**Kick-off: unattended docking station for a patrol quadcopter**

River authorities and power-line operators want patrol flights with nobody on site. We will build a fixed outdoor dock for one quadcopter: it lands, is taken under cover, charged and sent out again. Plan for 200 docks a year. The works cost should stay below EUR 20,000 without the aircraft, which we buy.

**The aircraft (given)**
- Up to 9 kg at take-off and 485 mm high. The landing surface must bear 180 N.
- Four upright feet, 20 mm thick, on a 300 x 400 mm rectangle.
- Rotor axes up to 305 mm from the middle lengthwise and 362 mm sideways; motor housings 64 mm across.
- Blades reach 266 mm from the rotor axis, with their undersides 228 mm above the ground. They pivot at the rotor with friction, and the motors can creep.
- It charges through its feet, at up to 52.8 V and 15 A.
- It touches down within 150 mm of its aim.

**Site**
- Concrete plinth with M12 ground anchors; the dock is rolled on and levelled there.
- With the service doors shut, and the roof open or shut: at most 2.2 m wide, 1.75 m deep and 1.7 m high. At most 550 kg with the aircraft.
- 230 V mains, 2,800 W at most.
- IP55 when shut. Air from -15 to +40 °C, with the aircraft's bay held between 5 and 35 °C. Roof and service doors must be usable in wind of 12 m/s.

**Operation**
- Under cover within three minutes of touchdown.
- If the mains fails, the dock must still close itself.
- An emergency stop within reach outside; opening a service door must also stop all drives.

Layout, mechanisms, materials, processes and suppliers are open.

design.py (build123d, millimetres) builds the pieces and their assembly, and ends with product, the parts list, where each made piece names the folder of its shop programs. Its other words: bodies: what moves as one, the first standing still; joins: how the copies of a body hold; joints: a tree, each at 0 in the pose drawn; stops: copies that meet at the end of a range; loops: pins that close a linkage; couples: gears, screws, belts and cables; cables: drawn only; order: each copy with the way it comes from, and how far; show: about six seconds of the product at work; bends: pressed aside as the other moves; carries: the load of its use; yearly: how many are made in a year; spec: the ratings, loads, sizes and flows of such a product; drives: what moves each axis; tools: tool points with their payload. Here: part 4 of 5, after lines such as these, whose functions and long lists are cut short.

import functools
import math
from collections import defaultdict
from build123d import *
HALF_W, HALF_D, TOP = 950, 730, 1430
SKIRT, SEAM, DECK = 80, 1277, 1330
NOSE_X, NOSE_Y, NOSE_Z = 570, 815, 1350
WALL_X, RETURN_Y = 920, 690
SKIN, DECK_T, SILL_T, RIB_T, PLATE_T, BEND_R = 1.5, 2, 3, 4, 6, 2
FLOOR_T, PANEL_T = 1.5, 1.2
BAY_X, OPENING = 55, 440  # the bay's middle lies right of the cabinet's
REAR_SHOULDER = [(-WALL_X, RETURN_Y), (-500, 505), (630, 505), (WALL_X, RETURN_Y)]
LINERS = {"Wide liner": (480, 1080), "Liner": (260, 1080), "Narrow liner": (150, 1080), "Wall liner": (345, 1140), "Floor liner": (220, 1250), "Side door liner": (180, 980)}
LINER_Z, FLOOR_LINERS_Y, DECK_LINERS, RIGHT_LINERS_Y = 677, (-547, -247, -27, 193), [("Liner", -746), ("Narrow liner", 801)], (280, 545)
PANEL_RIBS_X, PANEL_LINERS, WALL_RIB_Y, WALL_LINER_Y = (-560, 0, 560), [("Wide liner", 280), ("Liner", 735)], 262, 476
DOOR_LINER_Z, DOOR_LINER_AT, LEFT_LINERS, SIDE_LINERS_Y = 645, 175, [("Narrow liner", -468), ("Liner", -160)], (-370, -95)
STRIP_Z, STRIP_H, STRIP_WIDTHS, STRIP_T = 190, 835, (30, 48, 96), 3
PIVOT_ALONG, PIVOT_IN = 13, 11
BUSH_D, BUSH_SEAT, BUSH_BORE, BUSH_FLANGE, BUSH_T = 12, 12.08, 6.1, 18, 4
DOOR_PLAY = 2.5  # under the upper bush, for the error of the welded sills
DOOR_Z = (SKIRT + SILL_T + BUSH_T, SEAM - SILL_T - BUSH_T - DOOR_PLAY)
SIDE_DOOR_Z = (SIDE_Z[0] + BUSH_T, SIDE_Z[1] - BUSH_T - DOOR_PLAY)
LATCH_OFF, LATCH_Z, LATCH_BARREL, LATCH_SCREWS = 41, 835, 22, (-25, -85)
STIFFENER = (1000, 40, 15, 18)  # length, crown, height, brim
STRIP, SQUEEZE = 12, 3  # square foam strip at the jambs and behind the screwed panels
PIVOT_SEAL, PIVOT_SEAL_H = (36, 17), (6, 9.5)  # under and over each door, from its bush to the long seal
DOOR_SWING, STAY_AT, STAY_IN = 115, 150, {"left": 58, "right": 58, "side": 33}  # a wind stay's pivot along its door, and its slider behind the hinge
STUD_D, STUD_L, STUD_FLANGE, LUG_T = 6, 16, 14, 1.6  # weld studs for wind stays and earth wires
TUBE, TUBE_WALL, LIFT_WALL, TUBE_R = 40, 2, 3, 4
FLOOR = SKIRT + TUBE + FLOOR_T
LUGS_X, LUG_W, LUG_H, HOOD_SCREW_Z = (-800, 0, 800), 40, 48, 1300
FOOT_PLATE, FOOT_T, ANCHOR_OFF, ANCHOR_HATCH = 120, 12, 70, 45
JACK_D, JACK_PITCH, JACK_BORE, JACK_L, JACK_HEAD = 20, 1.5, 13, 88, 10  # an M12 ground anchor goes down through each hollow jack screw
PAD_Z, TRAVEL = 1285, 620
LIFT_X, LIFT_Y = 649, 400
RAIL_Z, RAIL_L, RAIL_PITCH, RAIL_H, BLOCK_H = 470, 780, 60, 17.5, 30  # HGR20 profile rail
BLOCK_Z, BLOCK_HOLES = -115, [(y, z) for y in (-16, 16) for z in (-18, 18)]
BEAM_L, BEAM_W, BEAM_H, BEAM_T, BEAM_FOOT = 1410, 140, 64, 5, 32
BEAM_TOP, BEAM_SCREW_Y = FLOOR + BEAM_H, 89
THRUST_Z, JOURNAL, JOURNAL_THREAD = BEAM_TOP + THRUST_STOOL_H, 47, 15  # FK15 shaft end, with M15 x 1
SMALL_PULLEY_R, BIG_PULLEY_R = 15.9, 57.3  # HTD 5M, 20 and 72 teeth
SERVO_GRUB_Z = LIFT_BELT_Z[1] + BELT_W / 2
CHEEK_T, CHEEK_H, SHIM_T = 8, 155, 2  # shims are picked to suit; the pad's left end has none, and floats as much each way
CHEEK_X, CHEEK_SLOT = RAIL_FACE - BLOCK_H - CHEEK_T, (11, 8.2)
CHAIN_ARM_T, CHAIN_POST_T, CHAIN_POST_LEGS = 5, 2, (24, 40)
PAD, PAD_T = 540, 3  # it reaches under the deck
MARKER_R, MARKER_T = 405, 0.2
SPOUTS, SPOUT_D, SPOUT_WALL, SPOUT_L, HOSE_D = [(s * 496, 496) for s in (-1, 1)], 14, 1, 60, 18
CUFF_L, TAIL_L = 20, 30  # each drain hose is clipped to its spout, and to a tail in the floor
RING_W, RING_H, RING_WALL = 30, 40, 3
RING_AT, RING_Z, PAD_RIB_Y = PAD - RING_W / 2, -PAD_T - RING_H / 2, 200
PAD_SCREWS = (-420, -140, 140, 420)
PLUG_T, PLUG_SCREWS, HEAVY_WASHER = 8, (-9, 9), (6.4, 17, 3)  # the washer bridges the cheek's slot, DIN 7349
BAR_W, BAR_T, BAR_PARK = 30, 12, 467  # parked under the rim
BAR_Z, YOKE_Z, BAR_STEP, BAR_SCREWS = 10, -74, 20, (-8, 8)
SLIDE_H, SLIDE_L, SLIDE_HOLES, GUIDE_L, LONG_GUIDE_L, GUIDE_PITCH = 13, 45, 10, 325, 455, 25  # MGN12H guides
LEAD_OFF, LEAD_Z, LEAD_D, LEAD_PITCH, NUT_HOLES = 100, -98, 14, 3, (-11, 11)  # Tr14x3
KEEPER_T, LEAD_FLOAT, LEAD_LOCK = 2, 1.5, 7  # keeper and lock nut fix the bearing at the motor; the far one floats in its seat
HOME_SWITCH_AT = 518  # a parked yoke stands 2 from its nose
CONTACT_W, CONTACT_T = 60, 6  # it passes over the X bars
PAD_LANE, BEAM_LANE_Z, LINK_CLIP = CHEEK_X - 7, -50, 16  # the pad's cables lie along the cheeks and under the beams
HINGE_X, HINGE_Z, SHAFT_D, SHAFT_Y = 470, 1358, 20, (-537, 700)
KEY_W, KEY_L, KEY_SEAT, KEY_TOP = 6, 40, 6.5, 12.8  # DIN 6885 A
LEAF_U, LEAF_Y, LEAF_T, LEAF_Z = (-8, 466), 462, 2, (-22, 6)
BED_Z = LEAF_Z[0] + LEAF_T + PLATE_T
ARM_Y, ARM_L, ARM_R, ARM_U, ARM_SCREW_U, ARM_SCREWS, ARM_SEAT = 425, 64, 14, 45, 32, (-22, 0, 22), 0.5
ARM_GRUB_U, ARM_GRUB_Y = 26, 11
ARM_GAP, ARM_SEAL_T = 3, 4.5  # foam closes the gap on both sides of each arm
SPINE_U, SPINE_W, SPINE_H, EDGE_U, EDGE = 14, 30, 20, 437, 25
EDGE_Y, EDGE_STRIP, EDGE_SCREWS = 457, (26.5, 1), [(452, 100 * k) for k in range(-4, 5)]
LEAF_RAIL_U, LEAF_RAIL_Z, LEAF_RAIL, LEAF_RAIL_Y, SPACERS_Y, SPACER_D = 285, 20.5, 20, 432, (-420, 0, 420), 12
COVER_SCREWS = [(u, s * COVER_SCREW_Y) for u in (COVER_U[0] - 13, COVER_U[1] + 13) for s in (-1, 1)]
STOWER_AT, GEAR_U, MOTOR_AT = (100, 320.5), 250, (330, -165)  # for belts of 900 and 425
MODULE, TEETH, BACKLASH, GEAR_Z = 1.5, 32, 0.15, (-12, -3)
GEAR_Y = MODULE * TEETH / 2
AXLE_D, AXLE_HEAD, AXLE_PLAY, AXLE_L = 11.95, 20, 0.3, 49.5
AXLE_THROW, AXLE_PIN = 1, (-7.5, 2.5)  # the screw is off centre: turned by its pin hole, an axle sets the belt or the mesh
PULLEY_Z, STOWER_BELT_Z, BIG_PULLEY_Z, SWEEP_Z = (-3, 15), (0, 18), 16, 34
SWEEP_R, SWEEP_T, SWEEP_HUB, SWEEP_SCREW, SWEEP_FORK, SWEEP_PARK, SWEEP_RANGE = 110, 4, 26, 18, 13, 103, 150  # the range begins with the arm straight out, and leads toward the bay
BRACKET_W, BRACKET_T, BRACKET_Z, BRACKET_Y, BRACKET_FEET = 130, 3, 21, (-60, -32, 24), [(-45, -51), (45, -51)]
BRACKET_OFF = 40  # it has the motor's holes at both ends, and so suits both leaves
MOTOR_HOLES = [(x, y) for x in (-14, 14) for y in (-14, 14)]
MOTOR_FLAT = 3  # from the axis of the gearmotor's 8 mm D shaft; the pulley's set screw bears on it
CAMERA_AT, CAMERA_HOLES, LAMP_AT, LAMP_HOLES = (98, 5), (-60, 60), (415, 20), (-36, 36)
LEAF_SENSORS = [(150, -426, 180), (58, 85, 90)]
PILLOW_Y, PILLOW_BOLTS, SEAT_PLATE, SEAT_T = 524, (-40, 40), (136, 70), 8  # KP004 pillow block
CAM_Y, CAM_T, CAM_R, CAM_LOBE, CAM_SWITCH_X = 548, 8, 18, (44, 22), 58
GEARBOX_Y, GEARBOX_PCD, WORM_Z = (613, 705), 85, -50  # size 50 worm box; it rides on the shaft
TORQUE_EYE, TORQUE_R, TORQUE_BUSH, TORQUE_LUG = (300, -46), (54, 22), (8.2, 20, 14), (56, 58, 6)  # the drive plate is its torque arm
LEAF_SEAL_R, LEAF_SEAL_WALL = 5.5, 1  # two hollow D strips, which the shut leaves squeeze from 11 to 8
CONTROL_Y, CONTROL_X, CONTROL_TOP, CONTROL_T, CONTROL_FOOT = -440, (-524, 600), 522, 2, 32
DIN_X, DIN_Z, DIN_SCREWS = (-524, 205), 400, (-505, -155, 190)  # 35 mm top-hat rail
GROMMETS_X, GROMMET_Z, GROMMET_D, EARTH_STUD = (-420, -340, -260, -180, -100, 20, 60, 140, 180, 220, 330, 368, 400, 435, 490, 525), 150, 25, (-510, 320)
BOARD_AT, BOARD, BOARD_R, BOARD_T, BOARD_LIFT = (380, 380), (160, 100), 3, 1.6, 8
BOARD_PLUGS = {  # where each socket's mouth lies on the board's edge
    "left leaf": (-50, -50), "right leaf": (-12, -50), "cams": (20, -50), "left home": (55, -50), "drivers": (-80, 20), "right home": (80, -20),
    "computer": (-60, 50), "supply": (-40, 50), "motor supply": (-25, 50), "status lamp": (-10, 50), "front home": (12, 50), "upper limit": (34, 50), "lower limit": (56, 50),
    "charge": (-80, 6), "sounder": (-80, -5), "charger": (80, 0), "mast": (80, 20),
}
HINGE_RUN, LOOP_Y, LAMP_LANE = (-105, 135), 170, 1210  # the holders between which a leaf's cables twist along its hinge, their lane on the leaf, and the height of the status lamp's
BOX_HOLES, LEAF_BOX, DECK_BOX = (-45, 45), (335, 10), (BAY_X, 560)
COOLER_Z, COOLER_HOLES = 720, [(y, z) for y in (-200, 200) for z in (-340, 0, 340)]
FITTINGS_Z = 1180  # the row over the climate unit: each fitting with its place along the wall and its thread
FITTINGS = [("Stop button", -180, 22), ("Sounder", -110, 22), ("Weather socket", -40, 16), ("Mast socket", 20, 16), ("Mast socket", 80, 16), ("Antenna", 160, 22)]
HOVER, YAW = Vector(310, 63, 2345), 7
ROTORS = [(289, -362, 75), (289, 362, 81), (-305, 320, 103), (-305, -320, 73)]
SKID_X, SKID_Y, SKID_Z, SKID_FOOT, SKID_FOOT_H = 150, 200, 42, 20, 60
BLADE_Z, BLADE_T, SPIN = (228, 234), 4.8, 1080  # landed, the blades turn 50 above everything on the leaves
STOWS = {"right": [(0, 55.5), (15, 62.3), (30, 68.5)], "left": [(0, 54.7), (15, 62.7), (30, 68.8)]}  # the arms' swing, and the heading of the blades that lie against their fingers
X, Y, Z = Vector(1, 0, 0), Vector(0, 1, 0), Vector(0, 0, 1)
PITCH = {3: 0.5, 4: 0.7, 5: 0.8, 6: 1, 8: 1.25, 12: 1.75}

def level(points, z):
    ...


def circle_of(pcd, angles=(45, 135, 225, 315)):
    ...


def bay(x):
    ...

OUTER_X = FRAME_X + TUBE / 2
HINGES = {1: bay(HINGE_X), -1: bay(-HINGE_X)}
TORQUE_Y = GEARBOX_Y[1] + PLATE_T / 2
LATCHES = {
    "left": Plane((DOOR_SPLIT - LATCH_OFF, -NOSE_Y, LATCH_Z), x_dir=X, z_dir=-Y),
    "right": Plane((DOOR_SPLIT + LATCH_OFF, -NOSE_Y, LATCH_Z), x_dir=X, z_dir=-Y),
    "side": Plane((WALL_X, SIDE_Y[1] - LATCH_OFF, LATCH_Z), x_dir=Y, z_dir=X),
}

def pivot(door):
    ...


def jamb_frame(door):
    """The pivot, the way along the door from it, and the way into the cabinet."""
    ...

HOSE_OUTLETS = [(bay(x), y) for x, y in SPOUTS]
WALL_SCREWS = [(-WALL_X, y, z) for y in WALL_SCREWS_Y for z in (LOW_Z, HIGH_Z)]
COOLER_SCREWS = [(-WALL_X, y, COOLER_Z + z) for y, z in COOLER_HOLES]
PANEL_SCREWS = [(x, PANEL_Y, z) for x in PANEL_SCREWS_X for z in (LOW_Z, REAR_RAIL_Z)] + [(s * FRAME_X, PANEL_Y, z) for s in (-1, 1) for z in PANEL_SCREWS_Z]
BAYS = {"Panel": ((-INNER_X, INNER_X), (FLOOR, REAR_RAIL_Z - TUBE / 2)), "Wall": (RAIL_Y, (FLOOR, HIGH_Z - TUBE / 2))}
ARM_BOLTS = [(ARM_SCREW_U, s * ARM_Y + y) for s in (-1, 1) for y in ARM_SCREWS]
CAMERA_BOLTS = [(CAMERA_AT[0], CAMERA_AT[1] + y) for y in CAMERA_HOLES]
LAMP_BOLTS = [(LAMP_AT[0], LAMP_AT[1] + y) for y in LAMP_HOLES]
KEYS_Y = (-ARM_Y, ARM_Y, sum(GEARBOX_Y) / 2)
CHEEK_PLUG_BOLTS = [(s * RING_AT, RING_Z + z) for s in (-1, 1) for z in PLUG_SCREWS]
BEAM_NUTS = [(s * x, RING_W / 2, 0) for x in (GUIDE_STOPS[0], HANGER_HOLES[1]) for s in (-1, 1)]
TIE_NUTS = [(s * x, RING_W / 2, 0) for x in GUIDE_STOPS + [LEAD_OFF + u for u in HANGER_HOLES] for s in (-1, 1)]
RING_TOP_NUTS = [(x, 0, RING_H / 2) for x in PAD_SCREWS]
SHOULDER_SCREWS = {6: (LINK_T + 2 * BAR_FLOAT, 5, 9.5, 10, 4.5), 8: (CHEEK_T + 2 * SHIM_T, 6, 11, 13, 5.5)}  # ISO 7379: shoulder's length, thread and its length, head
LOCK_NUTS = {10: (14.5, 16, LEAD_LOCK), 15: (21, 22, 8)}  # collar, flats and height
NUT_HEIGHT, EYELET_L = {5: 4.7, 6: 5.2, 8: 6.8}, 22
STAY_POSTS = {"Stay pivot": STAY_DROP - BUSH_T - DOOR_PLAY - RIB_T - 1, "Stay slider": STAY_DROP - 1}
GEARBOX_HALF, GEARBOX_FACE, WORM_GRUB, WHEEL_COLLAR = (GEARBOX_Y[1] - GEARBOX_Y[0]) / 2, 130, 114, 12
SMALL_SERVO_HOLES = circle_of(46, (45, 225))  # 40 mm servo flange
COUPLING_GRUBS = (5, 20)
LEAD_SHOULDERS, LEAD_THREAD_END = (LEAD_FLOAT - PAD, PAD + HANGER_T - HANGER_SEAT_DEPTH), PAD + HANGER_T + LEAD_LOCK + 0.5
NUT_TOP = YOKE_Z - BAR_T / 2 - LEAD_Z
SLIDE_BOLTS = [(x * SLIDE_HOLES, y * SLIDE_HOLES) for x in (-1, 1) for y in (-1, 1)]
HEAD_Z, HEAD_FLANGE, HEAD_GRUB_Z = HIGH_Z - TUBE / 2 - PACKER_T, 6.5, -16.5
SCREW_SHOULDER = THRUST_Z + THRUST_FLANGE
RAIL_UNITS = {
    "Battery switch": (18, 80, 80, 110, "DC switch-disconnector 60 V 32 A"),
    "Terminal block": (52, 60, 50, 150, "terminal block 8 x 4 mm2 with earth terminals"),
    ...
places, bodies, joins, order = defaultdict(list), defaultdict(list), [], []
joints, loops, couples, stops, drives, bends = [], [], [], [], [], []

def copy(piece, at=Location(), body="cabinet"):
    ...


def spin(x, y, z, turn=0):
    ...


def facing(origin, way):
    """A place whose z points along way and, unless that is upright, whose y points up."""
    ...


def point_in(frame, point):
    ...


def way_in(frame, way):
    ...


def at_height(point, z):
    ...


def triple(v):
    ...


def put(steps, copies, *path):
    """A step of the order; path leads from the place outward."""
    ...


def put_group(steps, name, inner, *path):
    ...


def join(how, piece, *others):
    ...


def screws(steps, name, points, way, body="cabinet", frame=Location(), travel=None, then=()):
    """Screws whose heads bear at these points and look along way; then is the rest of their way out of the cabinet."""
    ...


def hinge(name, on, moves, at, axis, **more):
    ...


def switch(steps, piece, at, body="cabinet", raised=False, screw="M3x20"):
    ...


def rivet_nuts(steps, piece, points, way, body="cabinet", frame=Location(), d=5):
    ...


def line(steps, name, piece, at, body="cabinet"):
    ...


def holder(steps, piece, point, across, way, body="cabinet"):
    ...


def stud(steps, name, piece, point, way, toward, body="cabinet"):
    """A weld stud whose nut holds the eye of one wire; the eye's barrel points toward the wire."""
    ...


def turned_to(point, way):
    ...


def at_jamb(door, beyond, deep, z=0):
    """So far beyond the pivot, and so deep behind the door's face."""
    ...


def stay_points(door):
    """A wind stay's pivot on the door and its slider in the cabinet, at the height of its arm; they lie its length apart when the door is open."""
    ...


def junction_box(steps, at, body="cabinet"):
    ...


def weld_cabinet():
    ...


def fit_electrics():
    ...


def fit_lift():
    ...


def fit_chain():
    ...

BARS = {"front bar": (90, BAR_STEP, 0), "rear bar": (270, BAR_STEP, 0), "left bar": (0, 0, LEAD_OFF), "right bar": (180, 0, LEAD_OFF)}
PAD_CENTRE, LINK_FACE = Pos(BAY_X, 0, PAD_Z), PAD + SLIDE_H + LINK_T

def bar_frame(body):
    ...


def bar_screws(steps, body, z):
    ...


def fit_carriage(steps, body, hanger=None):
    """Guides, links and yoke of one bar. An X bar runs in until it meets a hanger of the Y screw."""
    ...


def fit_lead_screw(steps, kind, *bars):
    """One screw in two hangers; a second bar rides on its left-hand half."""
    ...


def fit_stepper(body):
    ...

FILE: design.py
def fit_pad():
    steps, centre = [], PAD_CENTRE
    side = [centre * Rot(0, 0, 90 * k) * Pos(0, RING_AT, RING_Z) for k in range(4)]
    rear = put(steps, copy("Pad beam", side[0], "pad"), Z * 60)
    ties = put(steps, [join("weld", copy("Pad tie", side[k], "pad"), rear) for k in (1, 3)], Z * 60)
    front = put(steps, join("weld", copy("Pad beam", side[2], "pad"), *ties), Z * 60)
    put(steps, [join("weld", copy("Pad rib", centre * Pos(0, s * PAD_RIB_Y, RING_Z), "pad"), *ties) for s in (-1, 1)], Z * 60)
    ends = {(s, t): centre * spin(s * (CHEEK_X - SHIM_T), t * RING_AT, RING_Z, 90 - 90 * s) for s in (-1, 1) for t in (-1, 1)}
    for s in (-1, 1):
        put(steps, [join("weld", copy("Beam plug", ends[s, t], "pad"), beam) for t, beam in ((1, rear), (-1, front))], X * s * 30)
    for frame, member, nuts in zip(side, (rear, ties[0], front, ties[1]), (BEAM_NUTS, TIE_NUTS) * 2):
        rivet_nuts(steps, member, nuts, Y, "pad", frame)
        rivet_nuts(steps, member, RING_TOP_NUTS, Z, "pad", frame)
    for k, x in ((1, 0), (2, -RING_AT), (3, 0)):
        switch(steps, "Limit switch", side[k] * Plane((x, HOME_SWITCH_AT - RING_AT, -RING_H / 2), x_dir=-Y, z_dir=-Z).location, "pad", raised=k != 2)
    fit_carriage(steps, "front bar")
    fit_carriage(steps, "rear bar")
    for body, hanger in zip(("right bar", "left bar"), fit_lead_screw(steps, "Twin lead", "front bar", "rear bar")):
        fit_carriage(steps, body, hanger)
    for body in ("left bar", "right bar"):
        fit_lead_screw(steps, "Lead", body)
    for beam, x, y in ((rear, -300, RING_AT), (rear, 300, RING_AT), (front, -300, -RING_AT)):
        holder(steps, beam, point_in(centre, (x, y, RING_Z - RING_H / 2)), Y, -Z, "pad")

    inner = []
    pad = put(inner, copy("Pad", centre, "pad"), Z * 80)
    spouts = put(inner, [join("weld", copy("Pad spout", centre * Pos(x, y, -PAD_T), "pad"), pad) for x, y in SPOUTS], Z * -30)
    put_group(steps, "pad with spouts", inner, Z * 120)
    for k in range(4):
        put(steps, join("glue", copy("Pad kerb", centre * Rot(0, 0, 90 * k), "pad"), pad), Z * 80)
    screws(steps, "Button screw M5x16", [p for a in PAD_SCREWS for s in (-1, 1) for p in ((a, s * RING_AT, 0), (s * RING_AT, a, 0))], Z, "pad", centre)
    put(steps, join("glue", copy("Marker sheet", centre, "pad"), pad), Z * 80)
    for body, (_, rise, _) in reversed(BARS.items()):
        at, inner = bar_frame(body) * spin(-BAR_PARK, 0, BAR_Z + rise, -90), []
        if rise:
            bar = put(inner, copy("Centring bar", at, body), Z * 30)
            over_foot = Pos(SKID_X, 0) * at
            put(inner, copy("Contact block", over_foot * Pos(0, 0, -BAR_T / 2), body), Z * -30)
            screws(inner, "Button screw M4x16", [(x, 0, BAR_T / 2) for x in NUT_HOLES], Z, body, over_foot)
            out = way_in(at, -Y)
            put(inner, [join("glue", copy("Cable clip", Plane(at.position + X * x + out * BAR_W / 2, x_dir=Z, z_dir=out), body), bar) for x in (300, 480)], out * 30)
            put_group(steps, body, inner, Z * 80)
        else:
            put(steps, copy("Centring bar", at, body), Z * 80)
        bar_screws(steps, body, BAR_Z + rise)
        if rise:
            link = [name for name in bodies[body] if name.startswith("Bar link")][out.Y > 0]
            put(steps, join("glue", copy("Cable clip", Plane(point_in(centre, (LINK_FACE, 0, RING_Z)) + out * (BAR_PARK + LINK_CLIP), x_dir=Y, z_dir=X), body), link), X * 30)
    put_group(order, "pad module", steps, Z * -220, Y * 1400)
    for t in (-1, 1):
        put(order, copy("Pad shim", ends[1, t], "pad"), Y * t * 60, Z * -200, Y * t * 400)
    fit_chain()
    face, away = CHEEK_X + CHEEK_T, (Z * -200, Y * 1400)
    put(order, [copy("Heavy washer", centre * facing((face, y, z), X), "pad") for y, z in CHEEK_PLUG_BOLTS[:2]], X * 130, *away)
    screws(order, "Cap screw M6x25", [(face + HEAVY_WASHER[2], y, z) for y, z in CHEEK_PLUG_BOLTS[:2]], X, "pad", centre, 130, away)
    screws(order, "Cap screw M6x25", [(face + CHAIN_ARM_T, y, z) for y, z in CHEEK_PLUG_BOLTS[2:]], X, "pad", centre, 130, away)
    screws(order, "Shoulder screw 8x12", [(-face - SHIM_T, y, z) for y, z in CHEEK_PLUG_BOLTS], -X, "pad", centre, 130, away)
    for body in ("front bar", "left bar", "right bar"):
        fit_stepper(body)
    put(order, [join("clamp", copy("Hose clip", centre * Pos(x, y, -PAD_T - SPOUT_L), "pad"), spout) for (x, y), spout in zip(SPOUTS, spouts)], *away)
    for x, y in HOSE_OUTLETS:
        tail = put(order, copy("Hose tail", Pos(x, y, FLOOR)), Z * 300, Y * 1400)
        put(order, copy("Gland nut", facing((x, y, FLOOR - FLOOR_T), -Z)), Z * -80)
        put(order, join("clamp", copy("Hose clip", Pos(x, y, FLOOR + TAIL_L - CUFF_L)), tail), Z * 300, Y * 1400)


def fit_stowers(steps, s, side, at):
    """The gearmotor turns one gear, that gear the other, and each gear one arm."""
    leaf, wheels = f"{side} leaf", {}

    def loop(name, start, end, z):
        name = copy(name, at(*start, z, math.degrees(math.atan2(end[1] - start[1], end[0] - start[0]))), leaf)
        steps.append({"put": [name], "in_place": "wound"})
        return name

    for t, end in ((-1, "front"), (1, "rear")):
        gear_body, arm_body, small, big = f"{side} {end} gear", f"{side} {end} stower", (GEAR_U, t * GEAR_Y), (STOWER_AT[0], t * STOWER_AT[1])
        inner = []
        gear = put(inner, copy("Stower gear", at(*small, 0, (1 + t) * 90 / TEETH), gear_body), Z * 50)
        pulleys = [put(inner, join("press", copy("Gear pulley", at(*small, z), gear_body), gear), Z * 50) for z in PULLEY_Z[t > 0:]]
        put_group(steps, gear_body, inner, Z * 150)
        inner, wheel = [], at(*big, 0, -t * SWEEP_PARK)
        hub = put(inner, copy("Stower hub", wheel, arm_body), Z * 50)
        pulley = put(inner, join("press", copy("Stower pulley", wheel * Pos(0, 0, BIG_PULLEY_Z), arm_body), hub), Z * 50)
        put(inner, copy("Stower arm", wheel * Pos(0, 0, SWEEP_Z), arm_body), Z * 50)
        screws(inner, "Button screw M4x12", [(k * SWEEP_SCREW, 0, SWEEP_Z + SWEEP_T) for k in (-1, 1)], Z, arm_body, wheel)
        tips = [(SWEEP_R, k * SWEEP_FORK) for k in (-1, 1)]
        put(inner, [copy("Finger", wheel * Pos(*tip, SWEEP_Z + SWEEP_T), arm_body) for tip in tips], Z * 50)
        screws(inner, "Button screw M4x12", level(tips, SWEEP_Z), -Z, arm_body, wheel)
        put_group(steps, arm_body, inner, Z * 150)
        put(steps, [copy("Axle", at(*p, 0), leaf) for p in (small, big)], Z * 150)
        screws(steps, "Cap screw M5x55", [at(u + AXLE_THROW, y, BED_Z + AXLE_L).position for u, y in (small, big)], Z, leaf)
        wheels[end] = (gear, pulleys, pulley, loop("Stower belt", small, big, STOWER_BELT_Z[1]))
        hinge(gear_body, leaf, gear_body, at(*small, 0).position, Z * s)
        hinge(arm_body, leaf, arm_body, at(*big, 0).position, Z * s, **({"range": [-SWEEP_PARK, SWEEP_RANGE - SWEEP_PARK]} if t < 0 else {}))

    inner, rotor, seat = [], f"{side} stower motor", Pos(at(*MOTOR_AT, 0).position)
    bracket = Pos(s * BRACKET_OFF, 0) * seat
    put(inner, copy("Motor bracket", bracket, leaf), Z * 50)
    motor = put(inner, [copy("Gearmotor", at(*MOTOR_AT, BRACKET_Z), leaf), copy("Gearmotor shaft", seat * Pos(0, 0, BRACKET_Z), rotor)], Z * 50)
    screws(inner, "Cap screw M3x8", level(MOTOR_HOLES, BRACKET_Z - BRACKET_T), -Z, leaf, seat)
    drive_pulley = put(inner, copy("Motor pulley", seat * Pos(0, 0, PULLEY_Z[0]), rotor), Z * -50)
    screws(inner, "Set screw M3x6", [(0, MOTOR_FLAT + 6, PULLEY_Z[0] + 17.5)], Y, rotor, seat)
    put_group(steps, rotor, inner, Z * 150)
    screws(steps, "Cap screw M4x8", level(BRACKET_FEET, BED_Z + BRACKET_T), Z, leaf, bracket)
    drive_belt = loop("Motor belt", (GEAR_U, -GEAR_Y), MOTOR_AT, STOWER_BELT_Z[0])
    hinge(rotor, leaf, rotor, seat.position, Z * s)
    (gear, pulleys, pulley, band), (other_gear, other_pulleys, other_pulley, other_band) = wheels["front"], wheels["rear"]
    couples.extend([
        {"follows": f"{side} front gear", "drive": f"{side} front stower", "between": [pulleys[1], pulley], "belt": band},
        {"follows": rotor, "drive": f"{side} front gear", "between": [drive_pulley, pulleys[0]], "belt": drive_belt},
        {"follows": f"{side} rear gear", "drive": f"{side} front gear", "ratio": -1, "between": [other_gear, gear]},
        {"follows": f"{side} rear stower", "drive": f"{side} rear gear", "between": [other_pulley, other_pulleys[0]], "belt": other_band},
    ])
    drives.append({"joint": f"{side} front stower", "by": motor, "rated": 4, "peak": 8, "speed": 30, "brake": False})


def on_leaf(s, u, y, z, turn=0):
    """A place on the open leaf; the left leaf mirrors the right."""
    return spin(HINGES[s] + s * u, y, HINGE_Z + z, turn if s > 0 else 180 - turn)


def fit_leaf(s, side):
    leaf, rotor, steps, origin = f"{side} leaf", f"{side} leaf rotor", [], Pos(HINGES[s], 0, HINGE_Z)
    at = functools.partial(on_leaf, s)

    def spots(points, z):
        return [at(u, y, z).position for u, y in points]

    tray = put(steps, copy("Leaf tray", at(0, 0, 0), leaf), Z * 50)
    bed = put(steps, join("weld", copy("Leaf bed", origin * Pos(0, 0, BED_Z - PLATE_T / 2) * Rot(0, 90 - 90 * s, 0), leaf), tray), Z * 50)
    spine = put(steps, join("weld", copy("Leaf spine", at(SPINE_U + SPINE_W / 2, 0, BED_Z + SPINE_H / 2), leaf), bed), Z * 50)
    put(steps, join("weld", copy("Leaf edge", at(EDGE_U + EDGE / 2, 0, LEAF_Z[0] + LEAF_T + EDGE / 2), leaf), tray), Z * 50)
    if s < 0:
        put(steps, join("weld", copy("Seam cap", at(0, 0, 0), leaf), tray), Z * -50)
    strip = put(steps, copy("Edge strip", at(0, 0, 0), leaf), Z * 50)
    screws(steps, "Tapping screw 3.5x9.5", spots(EDGE_SCREWS, LEAF_Z[1]), Z, leaf)
    put(steps, join("glue", copy("Leaf seal", at(LEAF_U[1], 0, LEAF_Z[1] - LEAF_SEAL_R), leaf), tray), X * s * 30)
    put(steps, [join("glue", copy("Arm seal", at(SPINE_U + SPINE_W / 2, t * (LEAF_Y - LEAF_T - ARM_SEAL_T / 2), 0), leaf), tray) for t in (-1, 1)], Z * 50)
    inner = []
    shaft = put(inner, copy("Hinge shaft", origin * Rot(0, 90 - 90 * s, 0), leaf), Z * 30)
    put(inner, [copy("Key", at(0, y, 0), leaf) for y in KEYS_Y[:2]], X * s * 30)
    for t in (-1, 1):
        arm = put(inner, copy("Hinge arm", at(0, t * ARM_Y, 0), leaf), Y * t * 350)
        put(inner, join("glue", copy("Spine seal", at(SPINE_U + SPINE_W / 2, t * (ARM_Y - (ARM_L + ARM_SEAL_T) / 2), 0), leaf), arm), X * s * 50)
    screws(inner, "Set screw M5x12", [(KEY_SEAT + KEY_W + 12, t * ARM_Y + ARM_GRUB_Y, 0) for t in (-1, 1)], X, leaf, at(0, 0, 0), 40)
    put_group(steps, f"{side} shaft", inner, Z * 80)
    screws(steps, "Cap screw M5x20", spots(ARM_BOLTS, ARM_SEAT), Z, leaf)
    put(steps, join("press", copy("Shaft seal", origin * facing((0, REAR_SHOULDER[1][1] - 6, 0), Y), leaf), shaft), Y * 250)
    for t in (-1, 1):
        seat = origin * Pos(0, t * PILLOW_Y)
        put(steps, [copy("Pillow block", seat), copy("Pillow ring", seat, leaf)], Y * t * 250)
        screws(steps, "Set screw M4x4", [(0, 13, 14)], Z, leaf, seat)
    put(steps, copy("Switch cam", at(0, CAM_Y + (s < 0) * CAM_T, 0), leaf), Y * 250)
    screws(steps, "Set screw M4x8", [(0, CAM_Y + CAM_T / 2, CAM_R)], Z, leaf, origin)
    put(steps, copy("Key", at(0, KEYS_Y[2], 0), leaf), X * s * 30)
    inner, case, hub = [], origin * spin(0, KEYS_Y[2], 0, 90 + 90 * s), origin * Pos(0, KEYS_Y[2]) * Rot(0, 90 - 90 * s, 0)
    _, worm, wheel = put(inner, [copy("Gearbox", case), copy("Worm", case, rotor), copy("Worm wheel", hub, leaf)], Z * 50)
    face = case * facing((GEARBOX_FACE, 0, WORM_Z), X)
    servo = put(inner, [copy("Leaf servo", face), copy("Leaf servo shaft", face, rotor)], X * -s * 60)
    screws(inner, "Cap screw M4x12", level(SMALL_SERVO_HOLES, 5), Z, frame=face)
    screws(inner, "Set screw M4x5", [(WORM_GRUB, 0, WORM_Z + 9)], Z, rotor, case, 40)
    torque_arm = put(inner, copy("Drive plate", origin * spin(0, TORQUE_Y, 0, 90 + 90 * s)), Y * 50)
    screws(inner, "Cap screw M8x16", [(x, GEARBOX_Y[1] + PLATE_T, z) for x, z in circle_of(GEARBOX_PCD)], Y, frame=origin)
    eye = origin * facing((-s * TORQUE_EYE[0], TORQUE_Y, TORQUE_EYE[1]), Y)
    put(inner, join("press", copy("Torque bush", eye), torque_arm), Y * 50)
    put_group(steps, f"{side} leaf drive", inner, Y * 150)
    screws(steps, "Set screw M5x8", [(-SHAFT_D / 2 - 8, -GEARBOX_HALF - WHEEL_COLLAR / 2, 0)], -X, leaf, hub)
    hinge(leaf, "cabinet", leaf, origin.position, Y * -s, range=[0, 180], after={"lift": -TRAVEL, **({"right leaf": 180} if s < 0 else {})})
    stops.append({"joint": leaf, "at": 180, "between": [strip, "Leaf rest-1"]})
    hinge(rotor, "cabinet", rotor, face.position, X * s)
    couples.append({"follows": rotor, "drive": leaf, "ratio": 600, "between": [worm, wheel], "unit": True})
    drives.append({"joint": leaf, "by": servo, "rated": 60, "peak": 120, "speed": 20, "brake": True})

    fit_stowers(steps, s, side, at)
    put(steps, [copy("Rail spacer", at(LEAF_RAIL_U, y, 0), leaf) for y in SPACERS_Y], Z * 150)
    rail_top = LEAF_RAIL_Z + LEAF_RAIL
    put(steps, copy("Leaf rail", at(LEAF_RAIL_U, 0, rail_top - LEAF_RAIL / 2), leaf), Z * 150)
    screws(steps, "Cap screw M5x60", spots([(LEAF_RAIL_U, y) for y in SPACERS_Y], rail_top), Z, leaf)
    junction_box(steps, at(*LEAF_BOX, BED_Z), leaf)
    put(steps, copy("Stower cover", at(0, 0, 0), leaf), Z * 150)
    screws(steps, "Button screw M4x6", spots(COVER_SCREWS, BED_Z + SKIN), Z, leaf)
    put(steps, copy("Bay lamp", at(*LAMP_AT, BED_Z), leaf), Z * 150)
    screws(steps, "Button screw M4x8", spots(LAMP_BOLTS, BED_Z + 3), Z, leaf)
    if s > 0:
        put(steps, copy("Bay camera", at(*CAMERA_AT, BED_Z), leaf), Z * 150)
        screws(steps, "Button screw M4x8", spots(CAMERA_BOLTS, BED_Z + 3), Z, leaf)
    for piece, (u, y, turn) in zip(("Frost sensor", "Dew sensor"), LEAF_SENSORS):
        switch(steps, piece, at(u, y, BED_Z, turn), leaf)
    put(steps, join("glue", copy("Cable holder", at(135, LOOP_Y, BED_Z, 90), leaf), bed), Z * 150)
    holder(steps, spine, at(SPINE_U + SPINE_W, HINGE_RUN[1], LEAF_Z[1]).position, Z, X * s, leaf)
    if s > 0:
        put(steps, join("glue", copy("Cable holder", at(315, 261, LEAF_Z[0] + LEAF_T, 90), leaf), tray), Z * 150)
    put_group(order, leaf, steps, Z * 250)
    screws(order, "Cap screw M8x20", [(HINGES[s] + x, t * PILLOW_Y, DECK + 10) for x in PILLOW_BOLTS for t in (-1, 1)], Z)
    behind = eye * Pos(0, 0, -TORQUE_BUSH[2] / 2 - PLATE_T) * Rot(180, 0, 0)
    screws(order, "Cap screw M8x30", [(0, 0, TORQUE_BUSH[2] / 2)], Z, frame=eye)
    put(order, copy("Washer M8", behind), Y * -30, Z * 200)
    put(order, copy("Nut M8", behind * Pos(0, 0, 1.6)), Y * -30, Z * 200)


def bay_seals(steps, panel, piece, plane):
    (left, right), (low, high), lap = *BAYS[panel], STRIP / 2 - SQUEEZE
    lying = [copy(f"{panel} seal", plane.location * Pos((left + right) / 2, z) * Rot(0, 90, 0)) for z in (low + lap, high - lap)]
    standing = [copy(f"{panel} side seal", plane.location * Pos(u, (low + high) / 2) * Rot(90, 0, 0)) for u in (left + lap, right - lap)]
    for pair in (lying, standing):
        put(steps, [join("glue", seal, piece) for seal in pair], plane.z_dir * 50)


def fit_panels():
    steps, middle, crown = [], (SKIRT + DECK) / 2, STIFFENER[2]
    wall = put(steps, copy("Left wall"), X * -50)
    ribs = put(steps, [join("weld", copy("Stiffener", spin(-OUTER_X, s * WALL_RIB_Y, middle, -90)), wall) for s in (-1, 1)], X * 50)
    stud(steps, "left wall", ribs[0], Vector(crown - OUTER_X, -WALL_RIB_Y, 300), X, -Z)
    put(steps, join("glue", copy("Cooler seal", Pos(-OUTER_X, 0, COOLER_Z)), wall), X * 50)
    put(steps, copy("Climate unit", Pos(-OUTER_X, 0, COOLER_Z)), X * 50)
    screws(steps, "Button screw M5x10", COOLER_SCREWS, -X)
    for name, y, thread in FITTINGS:
        put(steps, copy(name, facing((-WALL_X, y, FITTINGS_Z), -X)), X * -80)
        put(steps, copy("Button nut" if thread == 22 else "Socket nut", facing((-OUTER_X, y, FITTINGS_Z), X)), X * 80)
    bay_seals(steps, "Wall", wall, Plane((STRIP / 2 - OUTER_X, 0, 0), x_dir=Y, z_dir=X))
    for s in (-1, 1):
        line(steps, "Wall liner", wall, facing((-OUTER_X, s * WALL_LINER_Y, middle), X))
    put_group(order, "left wall", steps, X * -300)
    screws(order, "Button screw M5x16", WALL_SCREWS, -X)
    steps = []
    panel = put(steps, copy("Rear panel"), Y * 50)
    ribs = put(steps, [join("weld", copy("Stiffener", spin(x, HALF_D - SKIN, LINER_Z, 180)), panel) for x in PANEL_RIBS_X], Y * -50)
    stud(steps, "rear panel", ribs[0], Vector(PANEL_RIBS_X[0], HALF_D - SKIN - crown, 400), -Y, -Z)
    bay_seals(steps, "Panel", panel, Plane((0, HALF_D - SKIN - STRIP / 2, 0), x_dir=X, z_dir=-Y))
    for name, x in PANEL_LINERS:
        for s in (-1, 1):
            line(steps, name, panel, facing((s * x, HALF_D - SKIN, LINER_Z), -Y))
    put_group(order, "rear panel", steps, Y * 100)
    screws(order, "Button screw M5x16", PANEL_SCREWS, Y)
    steps = []
    band = put(steps, copy("Rear band"), Z * 50)
    put(steps, join("weld", copy("Rear hood"), band), Z * 150)
    put_group(order, "rear shoulder", steps, Z * 250)
    screws(order, "Button screw M5x10", [(x, HALF_D, HOOD_SCREW_Z) for x in LUGS_X], Y)


def hang_door(door, sills, mullion):
    body, steps, latch = f"{door} door", [], LATCHES[door].location
    out, (low, high), (x, y) = way_in(latch, Z), SIDE_DOOR_Z if door == "side" else DOOR_Z, pivot(door)
    put(order, join("press", copy("Door bush", Pos(x, y, low - BUSH_T)), sills[0]), Z * 30)
    put(order, join("press", copy("Door bush", facing((x, y, high + DOOR_PLAY + BUSH_T), -Z)), sills[1]), Z * -30)
    origin, along, inward = jamb_frame(door)
    for piece, z, sill in zip(("Pivot seal", "Head seal"), (low - BUSH_T, high + DOOR_PLAY + BUSH_T), sills):
        put(order, join("glue", copy(piece, at_jamb(door, -(BUSH_FLANGE + PIVOT_SEAL[0]) / 2, PIVOT_IN, z)), sill), inward * -150)
    skin = put(steps, copy(f"{door.title()} door", body=body), out * 50)
    for z, face, way in ((low, low + RIB_T, Z), (high - RIB_T, high - RIB_T, -Z)):
        rib = put(steps, join("weld", copy(f"{door.title()} door rib", Pos(0, 0, z), body), skin), way * -30)
        put(steps, join("weld", copy("Nut M8", facing((x, y, face), way), body), rib), way * 30)
    near, far = stay_points(door)
    put(steps, join("weld", copy("Weld stud", facing(at_height(near, high - RIB_T), -Z), body), rib), Z * -30)
    stud(steps, body, skin, origin + along * 60 + inward * (SKIN - PIVOT_IN) + Z * 600, inward, -Z, body)
    ribs = {"left": [(-350, SKIN - NOSE_Y, 0), (150, SKIN - NOSE_Y, 0)], "right": [(480, SKIN - NOSE_Y, 0)], "side": [(OUTER_X, -230, 90)]}[door]
    put(steps, [join("weld", copy("Stiffener", spin(u, v, (low + high) / 2, turn), body), skin) for u, v, turn in ribs], out * -120)
    if door == "side":
        liners = [("Side door liner", (OUTER_X, v, (low + high) / 2), inward) for v in SIDE_LINERS_Y]
    else:
        liners = [("Narrow liner", origin + along * DOOR_LINER_AT + inward * (SKIN - PIVOT_IN) + Z * DOOR_LINER_Z, inward)]
        liners += [(name, (u, SKIN - NOSE_Y, DOOR_LINER_Z), Y) for name, u in LEFT_LINERS if door == "left"]
    for name, point, way in liners:
        line(steps, name, skin, facing(point, way), body)
    if door == "left":
        put(steps, join("glue", copy("Light strip", Pos(0, -NOSE_Y, STRIP_Z), body), skin), out * 30)
        put(steps, join("glue", copy("Status lamp", Pos(0, SKIN - NOSE_Y, STRIP_Z + STRIP_H / 2), body), skin), out * -120)
        put(steps, [join("glue", copy("Cable clip", Plane((u, SKIN - NOSE_Y, LAMP_LANE), x_dir=Z, z_dir=Y), body), skin) for u in (-480, -100)], out * -120)
    put(steps, copy("Latch", latch, body), out * 80)
    screws(steps, "Button screw M4x6", [(0, z, -SKIN) for z in LATCH_SCREWS], -Z, body, latch)
    put_group(order, body, steps, out * 200)
    back_out = [X * -80] * (door == "side") + [Y * 1700]
    put(order, copy("Door pin", Pos(x, y, low + RIB_T + NUT_HEIGHT[8]), body), Z * 100, *back_out)
    put(order, copy("Door pin", facing((x, y, high - RIB_T - NUT_HEIGHT[8]), -Z), body), Z * -100, *back_out)
    cam = put(order, copy("Latch cam", latch * Rot(0, 0, 180 * (door == "right")), f"{door} latch"), out * -70, Y * 1700)
    way = -1 if door == "right" else 1
    hinge(body, "cabinet", body, (x, y, low), Z * -way, range=[0, DOOR_SWING], after={f"{door} latch": 90}, holds_by=[cam, mullion])
    hinge(f"{door} latch", body, f"{door} latch", latch.position, out * -way, range=[0, 90], holds_by=[cam, mullion])
    stay, past_posts = f"{door} stay", back_out if door == "side" else [Y * 150, X * 400 * way, Y * 1700]
    arm, _, slider = put(order, [copy("Wind stay", turned_to(near, far - near), stay), copy("Stay pivot", turned_to(near, along), body), copy("Stay slider", turned_to(far, along))], Z * -250, *past_posts)
    hinge(stay, body, stay, near, Z)
    loops.append({"between": [stay, "cabinet"], "type": "slot", "at": triple(far), "axis": triple(Z), "along": triple((far - near).normalized())})
    stops.append({"joint": body, "at": DOOR_SWING, "between": [arm, slider]})


def hover_aircraft():
    frame, descent = spin(*HOVER, YAW), HOVER - Vector(BAY_X - X_GRIP, 0, PAD_Z + MARKER_T)
    craft = [copy("Aircraft", frame, "aircraft")]
    joints.append({"name": "flight", "type": "turn-slide", "on": "left bar", "moves": "aircraft", "at": triple(HOVER), "axis": triple(descent.normalized()), "about": [0, 0, 1],
                   "range": {"slide": [-round(descent.length, 2), 1500], "turn": [-YAW, 0]}, "loose": True, "after": {"left bar": X_GRIP}})
    for x, y, heading in ROTORS:
        side, way = "right" if x > 0 else "left", math.copysign(1, x * y)
        headings = [-math.copysign(stowed if x > 0 else 180 - stowed, y) for _, stowed in STOWS[side]]
        for k, z in enumerate(BLADE_Z):
            name, at = f"blade {len(craft)}", frame * spin(x, y, z + BLADE_T / 2, heading + 180 * k)
            craft.append(copy("Blade", at * Rot(90 - 90 * way, 0, 0), name))
            hinge(name, "aircraft", name, at.position, Z, holds_by=[craft[-1], craft[0]])
            creep = way * (way * (headings[0] - heading - 180 * k) % 360)
            SPINS[name] = way * SPIN
            FOLDS[side][name] = [way * SPIN + creep + stowed - headings[0] for stowed in headings]
    put(order, craft, Z * 200)
    return -round(descent.length, 2)


X_GRIP, Y_GRIP = (BAR_PARK - (BAR_W + SKID_FOOT) / 2 - skid for skid in (SKID_X, SKID_Y))
RAIL_X, EYES, SPINS, FOLDS = {}, {}, {}, defaultdict(dict)
jambs = weld_cabinet()
fit_electrics()
fit_lift()
fit_pad()
fit_leaf(-1, "left")
fit_leaf(1, "right")
bends.append(["Leaf seal-1", "Leaf seal-2"])
for door_name, jamb in jambs.items():
    hang_door(door_name, *jamb)
fit_panels()
LANDED = hover_aircraft()


# ---------------------------------------------------------------- materials and bought parts

WHITE, BLACK, GREY = "#e9ebee paint", "#1c1b20 paint", "#c4c7cc paint"
STEEL, SHEET, ALU, SOFT_ALU, PROFILE = "mild steel S235", "steel DC01", "aluminium 6061-T6", "aluminium 5052-H32", "aluminium 6063-T6"

# The foam is closed-cell EPDM sponge
MADE = [
    (STEEL, WHITE, "Front post, Rear post, Side rail, Wall rail, Cross rail, Rear rail, Bearer, Joist, Head rail, Lift post, Mullion, Side mullion, Jamb bar, Side jamb bar, Rim bar, Rim side"),
    (STEEL, WHITE, "Foot plate, Bearing seat, Rail seat, Drive plate, Torque lug, Hood lug, Leaf rest, Sill, Sill gusset, Side sill, Left door rib, Right door rib, Side door rib"),
    (STEEL, GREY, "Lift beam, Beam cap"),
    (SHEET, WHITE, "Floor, Deck, Curb, Front pillar, Rear pillar, Front band, Front hood, Ledge, Ledge cheek, Rear band, Rear hood, Right wall, Left wall, Rear panel, Stiffener, Left door, Right door, Side door"),
    ("galvanised steel DX51D", "zinc steel", "Control plate, Belt hatch, Chain post, Bearing keeper"),
    (SOFT_ALU, WHITE, "Leaf tray, Seam cap, Edge strip, Stower cover, Motor bracket"),
    (SOFT_ALU, BLACK, "Pad"),
    (SOFT_ALU, "aluminium", "Pad shim, Nut shim"),
    (PROFILE, WHITE, "Leaf spine, Leaf edge"),
    (PROFILE, BLACK, "Pad spout"),
    (PROFILE, "aluminium", "Leaf rail, Pad beam, Pad tie, Pad rib"),
    (ALU, GREY, "Leaf bed"),
    (ALU, WHITE, "Hinge arm"),
    (ALU, BLACK, "Centring bar"),
    (ALU, "aluminium", "Bar link, Rail stop, Switch block, Rail spacer, Switch cam, Stower arm, Nut bracket, Cheek, Beam plug, Hanger, Motor stool"),
    (ALU, "aluminium", "Thrust stool, Head packer, Limit block, Chain arm"),
    ("stainless steel 304", "stainless steel", "Hinge shaft"),
    ("stainless steel 303", "stainless steel", "Axle, Lift stop"),
    ("brass C360", "brass", "Stower gear, Stower hub"),
    ("acetal (POM)", "black plastic", "Door bush, Finger"),
    ("acrylic", "#1c3f9e plastic", "Light strip"),
    ("PET", "#dfe1f0 plastic", "Marker sheet"),
    ("foam", "#b4b6ba plastic", "Rim seal, Leaf seal, Arm seal, Spine seal"),
    ("foam", "dark grey plastic", "Door seal, Side seal, Mullion seal, Side mullion seal, Jamb seal, Side jamb seal, Pivot seal, Head seal"),
    ("foam", "dark grey plastic", "Panel seal, Panel side seal, Wall seal, Wall side seal, Cooler seal"),
    ("foam", "dark grey plastic", ", ".join(LINERS)),
    ("rubber EPDM", "black rubber", "Pad kerb"),
    ("FR4", "green plastic", "Controller board"),
]


def tapped(d, starts, way, depth, male=False, pitch=None):
    return [{"male": male, "d": d, "pitch": pitch or PITCH[d], "from": triple(p), "to": triple(Vector(p) + way * depth)} for p in starts]


def unit(bought, **parts):
    """The parts of one bought unit: each with its finish, material, grams and threads."""
    return {name.replace("_", " "): {"bought": bought, "finish": finish, "material": material, "grams": grams, **({"threads": threads[0]} if threads else {})}
            for name, (finish, material, grams, *threads) in parts.items()}


BRIGHT, DARK, CAST, PLASTIC = ("steel", "steel C45"), ("black paint", ALU), ("aluminium", ALU), ("black plastic", "PA6")
ORIGIN = [(0, 0, 0)]
STAINLESS = ("stainless steel", "stainless steel 304")
LEAD_SCREW = (*STAINLESS, 1100, tapped(10, [(0, 0, LEAD_THREAD_END)], -Z, LEAD_LOCK + 2.5, True, 1))
LEAD_NUT = ("bronze", "phosphor bronze", 220, tapped(4, [(0, y, NUT_TOP) for y in NUT_HOLES], -Z, 11))
GUIDE_BLOCK = ("stainless steel", "stainless steel 420", 54, tapped(3, level(SLIDE_BOLTS, SLIDE_H), -Z, 4))
pieces = {name: {"folder": name.lower().replace(" ", "_"), "material": material, "finish": finish} for material, finish, names in MADE for name in names.split(", ")}
# Every screw goes in with a sealing threadlocker, which is not listed as a join
pieces |= {name: {"bought": f"{standard} {name.split()[-1]}", "finish": "stainless steel"} for name in places
           for kind, standard in (("Cap screw", "ISO4762"), ("Button screw", "ISO7380"), ("Set screw", "ISO4026"), ("Nut M", "ISO4032"), ("Washer", "ISO7089")) if name.startswith(kind)}
pieces |= {"Earth stud": {"bought": "STUD M5x16"}, "Clinch nut": {"bought": "CLINCH M4"}, "Standoff": {"bought": "STANDOFF M3x10"}, "Nut M8": {"bought": "ISO4032 M8"}}
pieces |= {"Tapping screw 3.5x9.5": {"bought": "TAPPING 3.5x9.5", "finish": "stainless steel"}, "Socket nut": {"bought": "ISO4035 M16x1.5"}, "Jack nut": {"bought": "ISO4035 M20x1.5", "finish": "stainless steel"}}
pieces |= {f"Shoulder screw {d}x{shoulder:g}": {"bought": f"shoulder screw ISO 7379 {d} x {shoulder:g}, M{thread}, stainless", "finish": STAINLESS[0], "material": STAINLESS[1], "grams": d,
                                               "threads": tapped(thread, [(0, 0, -shoulder)], -Z, length, True)} for d, (shoulder, thread, length, *_) in SHOULDER_SCREWS.items()}
pieces |= {"Buffer": {"bought": "FOOT 20x6"}, "Gland nut": {"bought": "ISO4035 M20x1.5"}, "Bearing inner": {"bought": "BEARING 6000"}, "Bearing outer": {"bought": "BEARING 6000"}}
pieces |= {name: {"bought": f"{bought}, with rail clip", "finish": "light grey plastic", "material": "PC V0", "grams": grams} for name, (*_, grams, bought) in RAIL_UNITS.items()}
for bought_unit in (
    unit("pivot screw M8 with a 6 x 9 dog point, stainless", Door_pin=("stainless steel", "stainless steel 304", 10, tapped(8, ORIGIN, -Z, RIB_T + NUT_HEIGHT[8], True))),
    unit("knurled blind rivet nut M5 with flush head", Rivet_nut_M5=("zinc steel", STEEL, 1.5, tapped(5, ORIGIN, -Z, 10))),
    unit("knurled blind rivet nut M6 with flush head", Rivet_nut_M6=("zinc steel", STEEL, 3, tapped(6, ORIGIN, -Z, 12))),
    unit("earthing weld stud M6x16 with 14 mm flange", Weld_stud=("copper", STEEL, 4, tapped(STUD_D, [(0, 0, 1)], Z, STUD_L - 1, True))),
    unit("heavy washer DIN 7349 for M6, stainless", Heavy_washer=(*STAINLESS, 4.5)),
    unit("crimp eyelet for M6", Eyelet=("stainless steel", "stainless steel 304", 4)),
    unit("push-in drain valve for a 10 mm hole, IP55", Drain_plug=("black rubber", "rubber EPDM", 1)),
    unit("self-adhesive cable tie mount with tie", Cable_holder=(*PLASTIC, 1.5)),
    unit("self-adhesive cable clip 5 mm", Cable_clip=(*PLASTIC, 1)),
    unit("screw-down end bracket with rail clip", End_bracket=("light grey plastic", "PA6", 12)),
    unit("belt idler: ball-bearing roller 32 x 27 on a hexagon post M6", Idler=(*BRIGHT, 170, tapped(6, [(0, 0, -BEAM_T)], -Z, 12))),
    unit("parallel key DIN 6885 A 6x6x40, stainless", Key=("stainless steel", "stainless steel 316", 11)),
    unit("parallel key DIN 6885 A 5x5x20", Servo_key=(*BRIGHT, 4)),
    unit("parallel key DIN 6885 A 4x4x20", Screw_key=(*BRIGHT, 2.4)),
    unit("bearing lock nut M10x1 with locking screw", Lock_nut_M10=(*BRIGHT, 8, tapped(10, ORIGIN, Z, LOCK_NUTS[10][2], pitch=1))),
    unit("bearing lock nut M15x1 with locking screw", Lock_nut_M15=(*BRIGHT, 15, tapped(15, ORIGIN, Z, LOCK_NUTS[15][2], pitch=1))),
    unit("hollow levelling screw M20x1.5 x 88, bore 13, stainless", Jack_screw=(*STAINLESS, 165, tapped(JACK_D, ORIGIN, Z, JACK_L, True, JACK_PITCH))),
    unit("blind grommet for a 45 mm hole in 1.5 mm sheet", Anchor_plug=("black rubber", "rubber EPDM", 9)),
    unit("rubber-steel torque arm bush 8 x 20 x 14", Torque_bush=("black rubber", "rubber NR", 16)),
    unit("self-latching wind stay 450 x 16 x 6 with pivot and slider for M6 studs, stainless", Wind_stay=(*STAINLESS, 290),
         **{name.replace(" ", "_"): (*STAINLESS, grams, tapped(STUD_D, [(0, 0, high)], -Z, STUD_L + 1)) for (name, high), grams in zip(STAY_POSTS.items(), (20, 50))}),
    unit("end bracket with strain-relief comb for an energy chain 50 x 17, R60", Chain_end=(*PLASTIC, 25)),
    unit("cable gland M20x1.5 IP68", Gland=(*PLASTIC, 12, tapped(20, ORIGIN, -Z, 13, True, 1.5))),
    unit("bulkhead hose tail 14 with M20x1.5 thread", Hose_tail=(*PLASTIC, 7, tapped(20, ORIGIN, -Z, 13, True, 1.5))),
    unit("worm-drive hose clip 12 to 22, stainless", Hose_clip=(*STAINLESS, 14)),
    unit("V-ring shaft seal 20", Shaft_seal=("black rubber", "rubber NBR", 3)),
    unit("levelling castor 250 kg with M12 stem", Castor=("#8a8d92 paint", ALU, 650, tapped(12, [(0, 0, SKIRT - FOOT_T)], Z, 12, True))),
    unit("swing-handle cam latch with lock", Latch=("#6d6f73 paint", "zinc", 230, tapped(4, [(0, y, 0) for y in LATCH_SCREWS], Z, 6)), Latch_cam=("zinc steel", STEEL, 55)),
    unit("sealed pillow block bearing KP004, stainless", Pillow_block=("stainless steel", "stainless steel 304", 140), Pillow_ring=("stainless steel", "stainless steel 420", 70, tapped(4, [(0, 13, 14)], -Z, 4))),
    unit("worm gearbox size 50, 60:1, with 10:1 planetary input stage and 20 mm hollow shaft",
         Gearbox=("#3d6296 paint", "aluminium A380", 2700, [t for s in (-1, 1) for t in tapped(8, [(x, s * GEARBOX_HALF, z) for x, z in circle_of(GEARBOX_PCD)], Y * -s, 14)]
                  + tapped(4, [(GEARBOX_FACE, y, WORM_Z + z) for y, z in SMALL_SERVO_HOLES], -X, 10)),
         Worm=(*BRIGHT, 450, tapped(4, [(WORM_GRUB, 0, WORM_Z + 9.9)], -Z, 5.9)),
         Worm_wheel=("bronze", "phosphor bronze", 1350, tapped(5, [(-17.5, -GEARBOX_HALF - WHEEL_COLLAR / 2, 0)], X, 7.5))),
    unit("servo motor 48 V 100 W 0.32 Nm with brake and absolute encoder", Leaf_servo=(*DARK, 700), Leaf_servo_shaft=(*BRIGHT, 25)),
    unit("servo motor 48 V 400 W 1.27 Nm with brake and multi-turn encoder", Lift_servo=(*DARK, 1700), Lift_servo_shaft=(*BRIGHT, 83)),
    unit("closed-loop stepper motor NEMA 23, 1 Nm 3 A, with encoder", Stepper=(*DARK, 780), Stepper_shaft=(*BRIGHT, 24)),
    unit("DC worm gear motor 24 V 15 W 18 rpm 1.5 Nm with D shaft and multi-turn absolute RS-485 encoder", Gearmotor=(*DARK, 420, tapped(3, level(MOTOR_HOLES, 0), Z, 7)), Gearmotor_shaft=(*BRIGHT, 19)),
    unit("flexible shaft coupling 8 x 8", Coupling=(*CAST, 35, tapped(4, [(0, -12.5, z) for z in COUPLING_GRUBS], Y, 8.5))),
    unit("lead screw Tr14x3, left and right hand, with machined ends and two block nuts", Twin_lead_screw=LEAD_SCREW, Twin_lead_nut=LEAD_NUT),
    unit("lead screw Tr14x3 with machined ends and a block nut", Lead_screw=LEAD_SCREW, Lead_nut=LEAD_NUT),
    unit("linear guide HGR20 x 780 with block HGH20CA", Lift_rail=(*BRIGHT, 1720), Lift_block=(*BRIGHT, 300, tapped(5, [(z, y, BLOCK_H) for y, z in BLOCK_HOLES], -Z, 6))),
    unit("linear guide MGN12H x 325, stainless", Guide_rail=("stainless steel", "stainless steel 420", 210), Guide_block=GUIDE_BLOCK),
    unit("linear guide MGN12H x 455, stainless", Long_guide_rail=("stainless steel", "stainless steel 420", 295), Long_guide_block=GUIDE_BLOCK),
    unit("ball screw SFU2005 x 1127 with machined ends and keyseat", Ball_screw=(*BRIGHT, 2600, tapped(15, [(0, 0, SCREW_SHOULDER - JOURNAL)], Z, JOURNAL_THREAD, True, 1)), Ball_nut=(*BRIGHT, 380)),
    unit("support unit FK15 with paired angular-contact bearings and spacers", Thrust_support=("blackened steel", "steel C45", 330), Thrust_ring=(*BRIGHT, 70)),
    unit("self-aligning flange ball bearing KFL002", Head_bearing=("zinc steel", "zinc", 90), Head_ring=(*BRIGHT, 38, tapped(4, [(12, 0, HEAD_GRUB_Z)], -X, 4.5))),
    unit("flanged timing pulley HTD 5M, 60 teeth, bore 12 with keyway", Lift_pulley=(*CAST, 270, tapped(5, [(17, 0, -8)], -X, 9.2))),
    unit("flanged double timing pulley HTD 5M, 20 teeth, bore 14 with keyway", Servo_pulley=(*CAST, 65, tapped(5, [(SMALL_PULLEY_R, 0, SERVO_GRUB_Z)], -X, 6.6))),
    unit("timing pulley HTD 5M, 20 teeth, bore 18 H7", Gear_pulley=(*CAST, 24)),
    unit("timing pulley HTD 5M, 20 teeth, bore 8", Motor_pulley=(*CAST, 36, tapped(3, [(0, 10, 17.5)], -Y, 6))),
    unit("timing pulley HTD 5M, 72 teeth, bore 18 H7", Stower_pulley=(*CAST, 270, tapped(4, [(s * SWEEP_SCREW, 0, SWEEP_Z - BIG_PULLEY_Z) for s in (-1, 1)], -Z, 11))),
    unit("timing belt HTD 1500-5M-9", Lift_belt=("black rubber", "rubber CR", 55)),
    unit("timing belt HTD 900-5M-9", Stower_belt=("black rubber", "rubber CR", 32)),
    unit("timing belt HTD 425-5M-9", Motor_belt=("black rubber", "rubber CR", 15)),
    unit("inductive proximity switch 24 V IP67, 5 mm on all metals, front sensing", Limit_switch=(*PLASTIC, 25)),
    unit("inductive proximity switch 24 V IP67, 5 mm on all metals, top sensing", Cam_switch=(*PLASTIC, 25)),
    unit("inductive safety switch 24 V IP67, 5 mm, two channels, front sensing", Door_switch=(*PLASTIC, 25)),
    unit("frost sensor 24 V IP67 with switching output", Frost_sensor=(*PLASTIC, 25)),
    unit("dew sensor 24 V IP67 with switching output", Dew_sensor=(*PLASTIC, 25)),
    unit("spring-loaded charging contact block 60 V 15 A", Contact_block=(*PLASTIC, 25, tapped(4, [(x, 0, 0) for x in NUT_HOLES], -Z, CONTACT_T))),
    unit("junction box 24 V IP67, six ports", Junction_box=(*PLASTIC, 60)),
    unit("rubber grommet for a 25 mm hole in 1.5 to 2 mm sheet", Grommet=("black rubber", "rubber EPDM", 3)),
    unit("network camera 24 V 4 W IP67", Bay_camera=(*DARK, 320)),
    unit("LED lamp 24 V 3 W IP67", Bay_lamp=(*CAST, 60)),
    unit("LED light bar 24 V 6 W IP65", Status_lamp=(*CAST, 200)),
    unit("cabinet air conditioner and heater 230 V 1000 W with thermostat, thermal fuse and condensate spout", Climate_unit=(GREY, SHEET, 17000, tapped(5, [(0, y, z) for y, z in COOLER_HOLES], X, 12))),
    unit("emergency stop button 22 mm, two break contacts, IP65", Stop_button=("#c0281e plastic", "PA6", 60, tapped(22, ORIGIN, -Z, 12, True, 1.5))),
    unit("panel sounder 22 mm, 24 V 1 W 90 dB, IP65", Sounder=(*PLASTIC, 25, tapped(22, ORIGIN, -Z, 12, True, 1.5))),
    unit("screw-mount cellular antenna with coaxial lead, IP67", Antenna=(*PLASTIC, 110, tapped(22, ORIGIN, -Z, 12, True, 1.5))),
    unit("N-type bulkhead socket with surge arrester and cap, IP67", Mast_socket=("nickel", "brass C360", 60, tapped(16, ORIGIN, -Z, 12, True, 1.5))),
    unit("five-pole bulkhead socket 24 V 2 A with cap, IP67", Weather_socket=("nickel", "brass C360", 40, tapped(16, ORIGIN, -Z, 12, True, 1.5))),
    unit("lock nut M22x1.5", Button_nut=(*PLASTIC, 4, tapped(22, ORIGIN, Z, 7, pitch=1.5))),
    unit("top-hat rail 35 x 7.5", **{"Top-hat_rail": ("zinc steel", SHEET, 220)}),
    unit("servo driver 48 V 5 A, 15 A peak, with brake output and RS-485", Leaf_driver=(*DARK, 280)),
    unit("servo driver 48 V 15 A, 45 A peak, with brake output and RS-485", Lift_driver=(*DARK, 320)),
    unit("closed-loop stepper driver 48 V 5 A with RS-485", Stepper_driver=(*DARK, 250)),
    unit("LiFePO4 battery 48 V 15 Ah with 30 A fuse, protection board and thermistor", Battery=("#2b2d31 paint", SHEET, 8000)),
    unit("aircraft charger 230 V to 52.8 V 15 A with cut-out, pack detection and RS-485", Charger=(*CAST, 3500)),
    unit("quadcopter, 895 mm, with camera, loudspeaker, charging skids and rotors that can creep", Aircraft=("#17171a plastic", "PA6-GF30", 7000), Blade=("#26262a plastic", "PA6-GF30", 30)),
):
    pieces |= bought_unit
pieces["Aircraft"]["prop"] = pieces["Blade"]["prop"] = True

# ---------------------------------------------------------------- wiring


def mark(body, point, way):
    return [body, [round(c, 1) for c in point], triple(way)]


def run(body, d, points):
    """Points and headings along straight lengths of cable, with bends of four diameters' radius between them."""
    points = [Vector(p) for p in points]
    ways = [(b - a).normalized() for a, b in zip(points, points[1:])]
    marks = [(points[0], ways[0])]
    for corner, before, after in zip(points[1:], ways, ways[1:]):
        back = 4 * d * math.tan(math.radians(before.get_angle(after)) / 2)
        marks += [(corner - before * back, before), (corner + after * back, after)]
    return [mark(body, point, way) for point, way in [*marks, (points[-1], ways[-1])]]


def cable(d, fixed, body=None, moving=None, finish="black rubber"):
    """The fixed length lies in the cabinet; from its end the cable hangs free to the length that lies on the moving body."""
    cables.append({"d": d, "finish": finish, "through": (run("cabinet", d, fixed) if fixed else []) + (run(body, d, moving) if body else [])})


def terminal(name, side, out, along=0):
    """On the top (1) or underside (-1) of a unit on the rail, so far out from the plate."""
    return Vector(RAIL_X[name] + along, CONTROL_Y - out, DIN_Z + side * RAIL_UNITS[name][1] / 2)


def plug(name):
    x, z = BOARD_PLUGS[name]
    return Vector(BOARD_AT[0] + x, CONTROL_Y - PLUG_OUT, BOARD_AT[1] + z)


def bridge(d, a, b, z, finish="grey rubber"):
    cable(d, [a, at_height(a, z), at_height(b, z), b], finish=finish)


def through_plate(start):
    """Down from a terminal, and back through the grommet under it."""
    return [start, (start.X, min(start.Y, CONTROL_Y - 19), GROMMET_Z), (start.X, -330, GROMMET_Z)]


def over_to_grommet(start, x, z=310):
    return [start, at_height(start, z), *through_plate(Vector(x, start.Y, z))]


def beside_board(name, off):
    """From a plug down past the board's right edge, in front of the last driver."""
    start, x = plug(name), GROMMETS_X[-2] + off
    rise = [at_height(start, start.Z + 32)] * (BOARD_PLUGS[name][1] > BOARD[1] / 2 - 1)
    return [start, *rise, (x, start.Y, [start, *rise][-1].Z), *through_plate(Vector(x, CONTROL_Y - 46, 290))]


def up_the_post(s, k):
    """Lane k over the lift beam to the rear lift post of side s, and the way up behind it."""
    lane, z, x, y = bay(s * (530 + 12 * k)), BEAM_TOP + 14 + 12 * k, bay(s * (LIFT_X - 12 + 8 * k)), LIFT_Y + TUBE / 2 + 6
    return [(lane, -160, z), (lane, y + 70, z), (x, y, z + 150)], Vector(x, y, 0)


POLES = ((-1, "red rubber"), (1, "black rubber"))
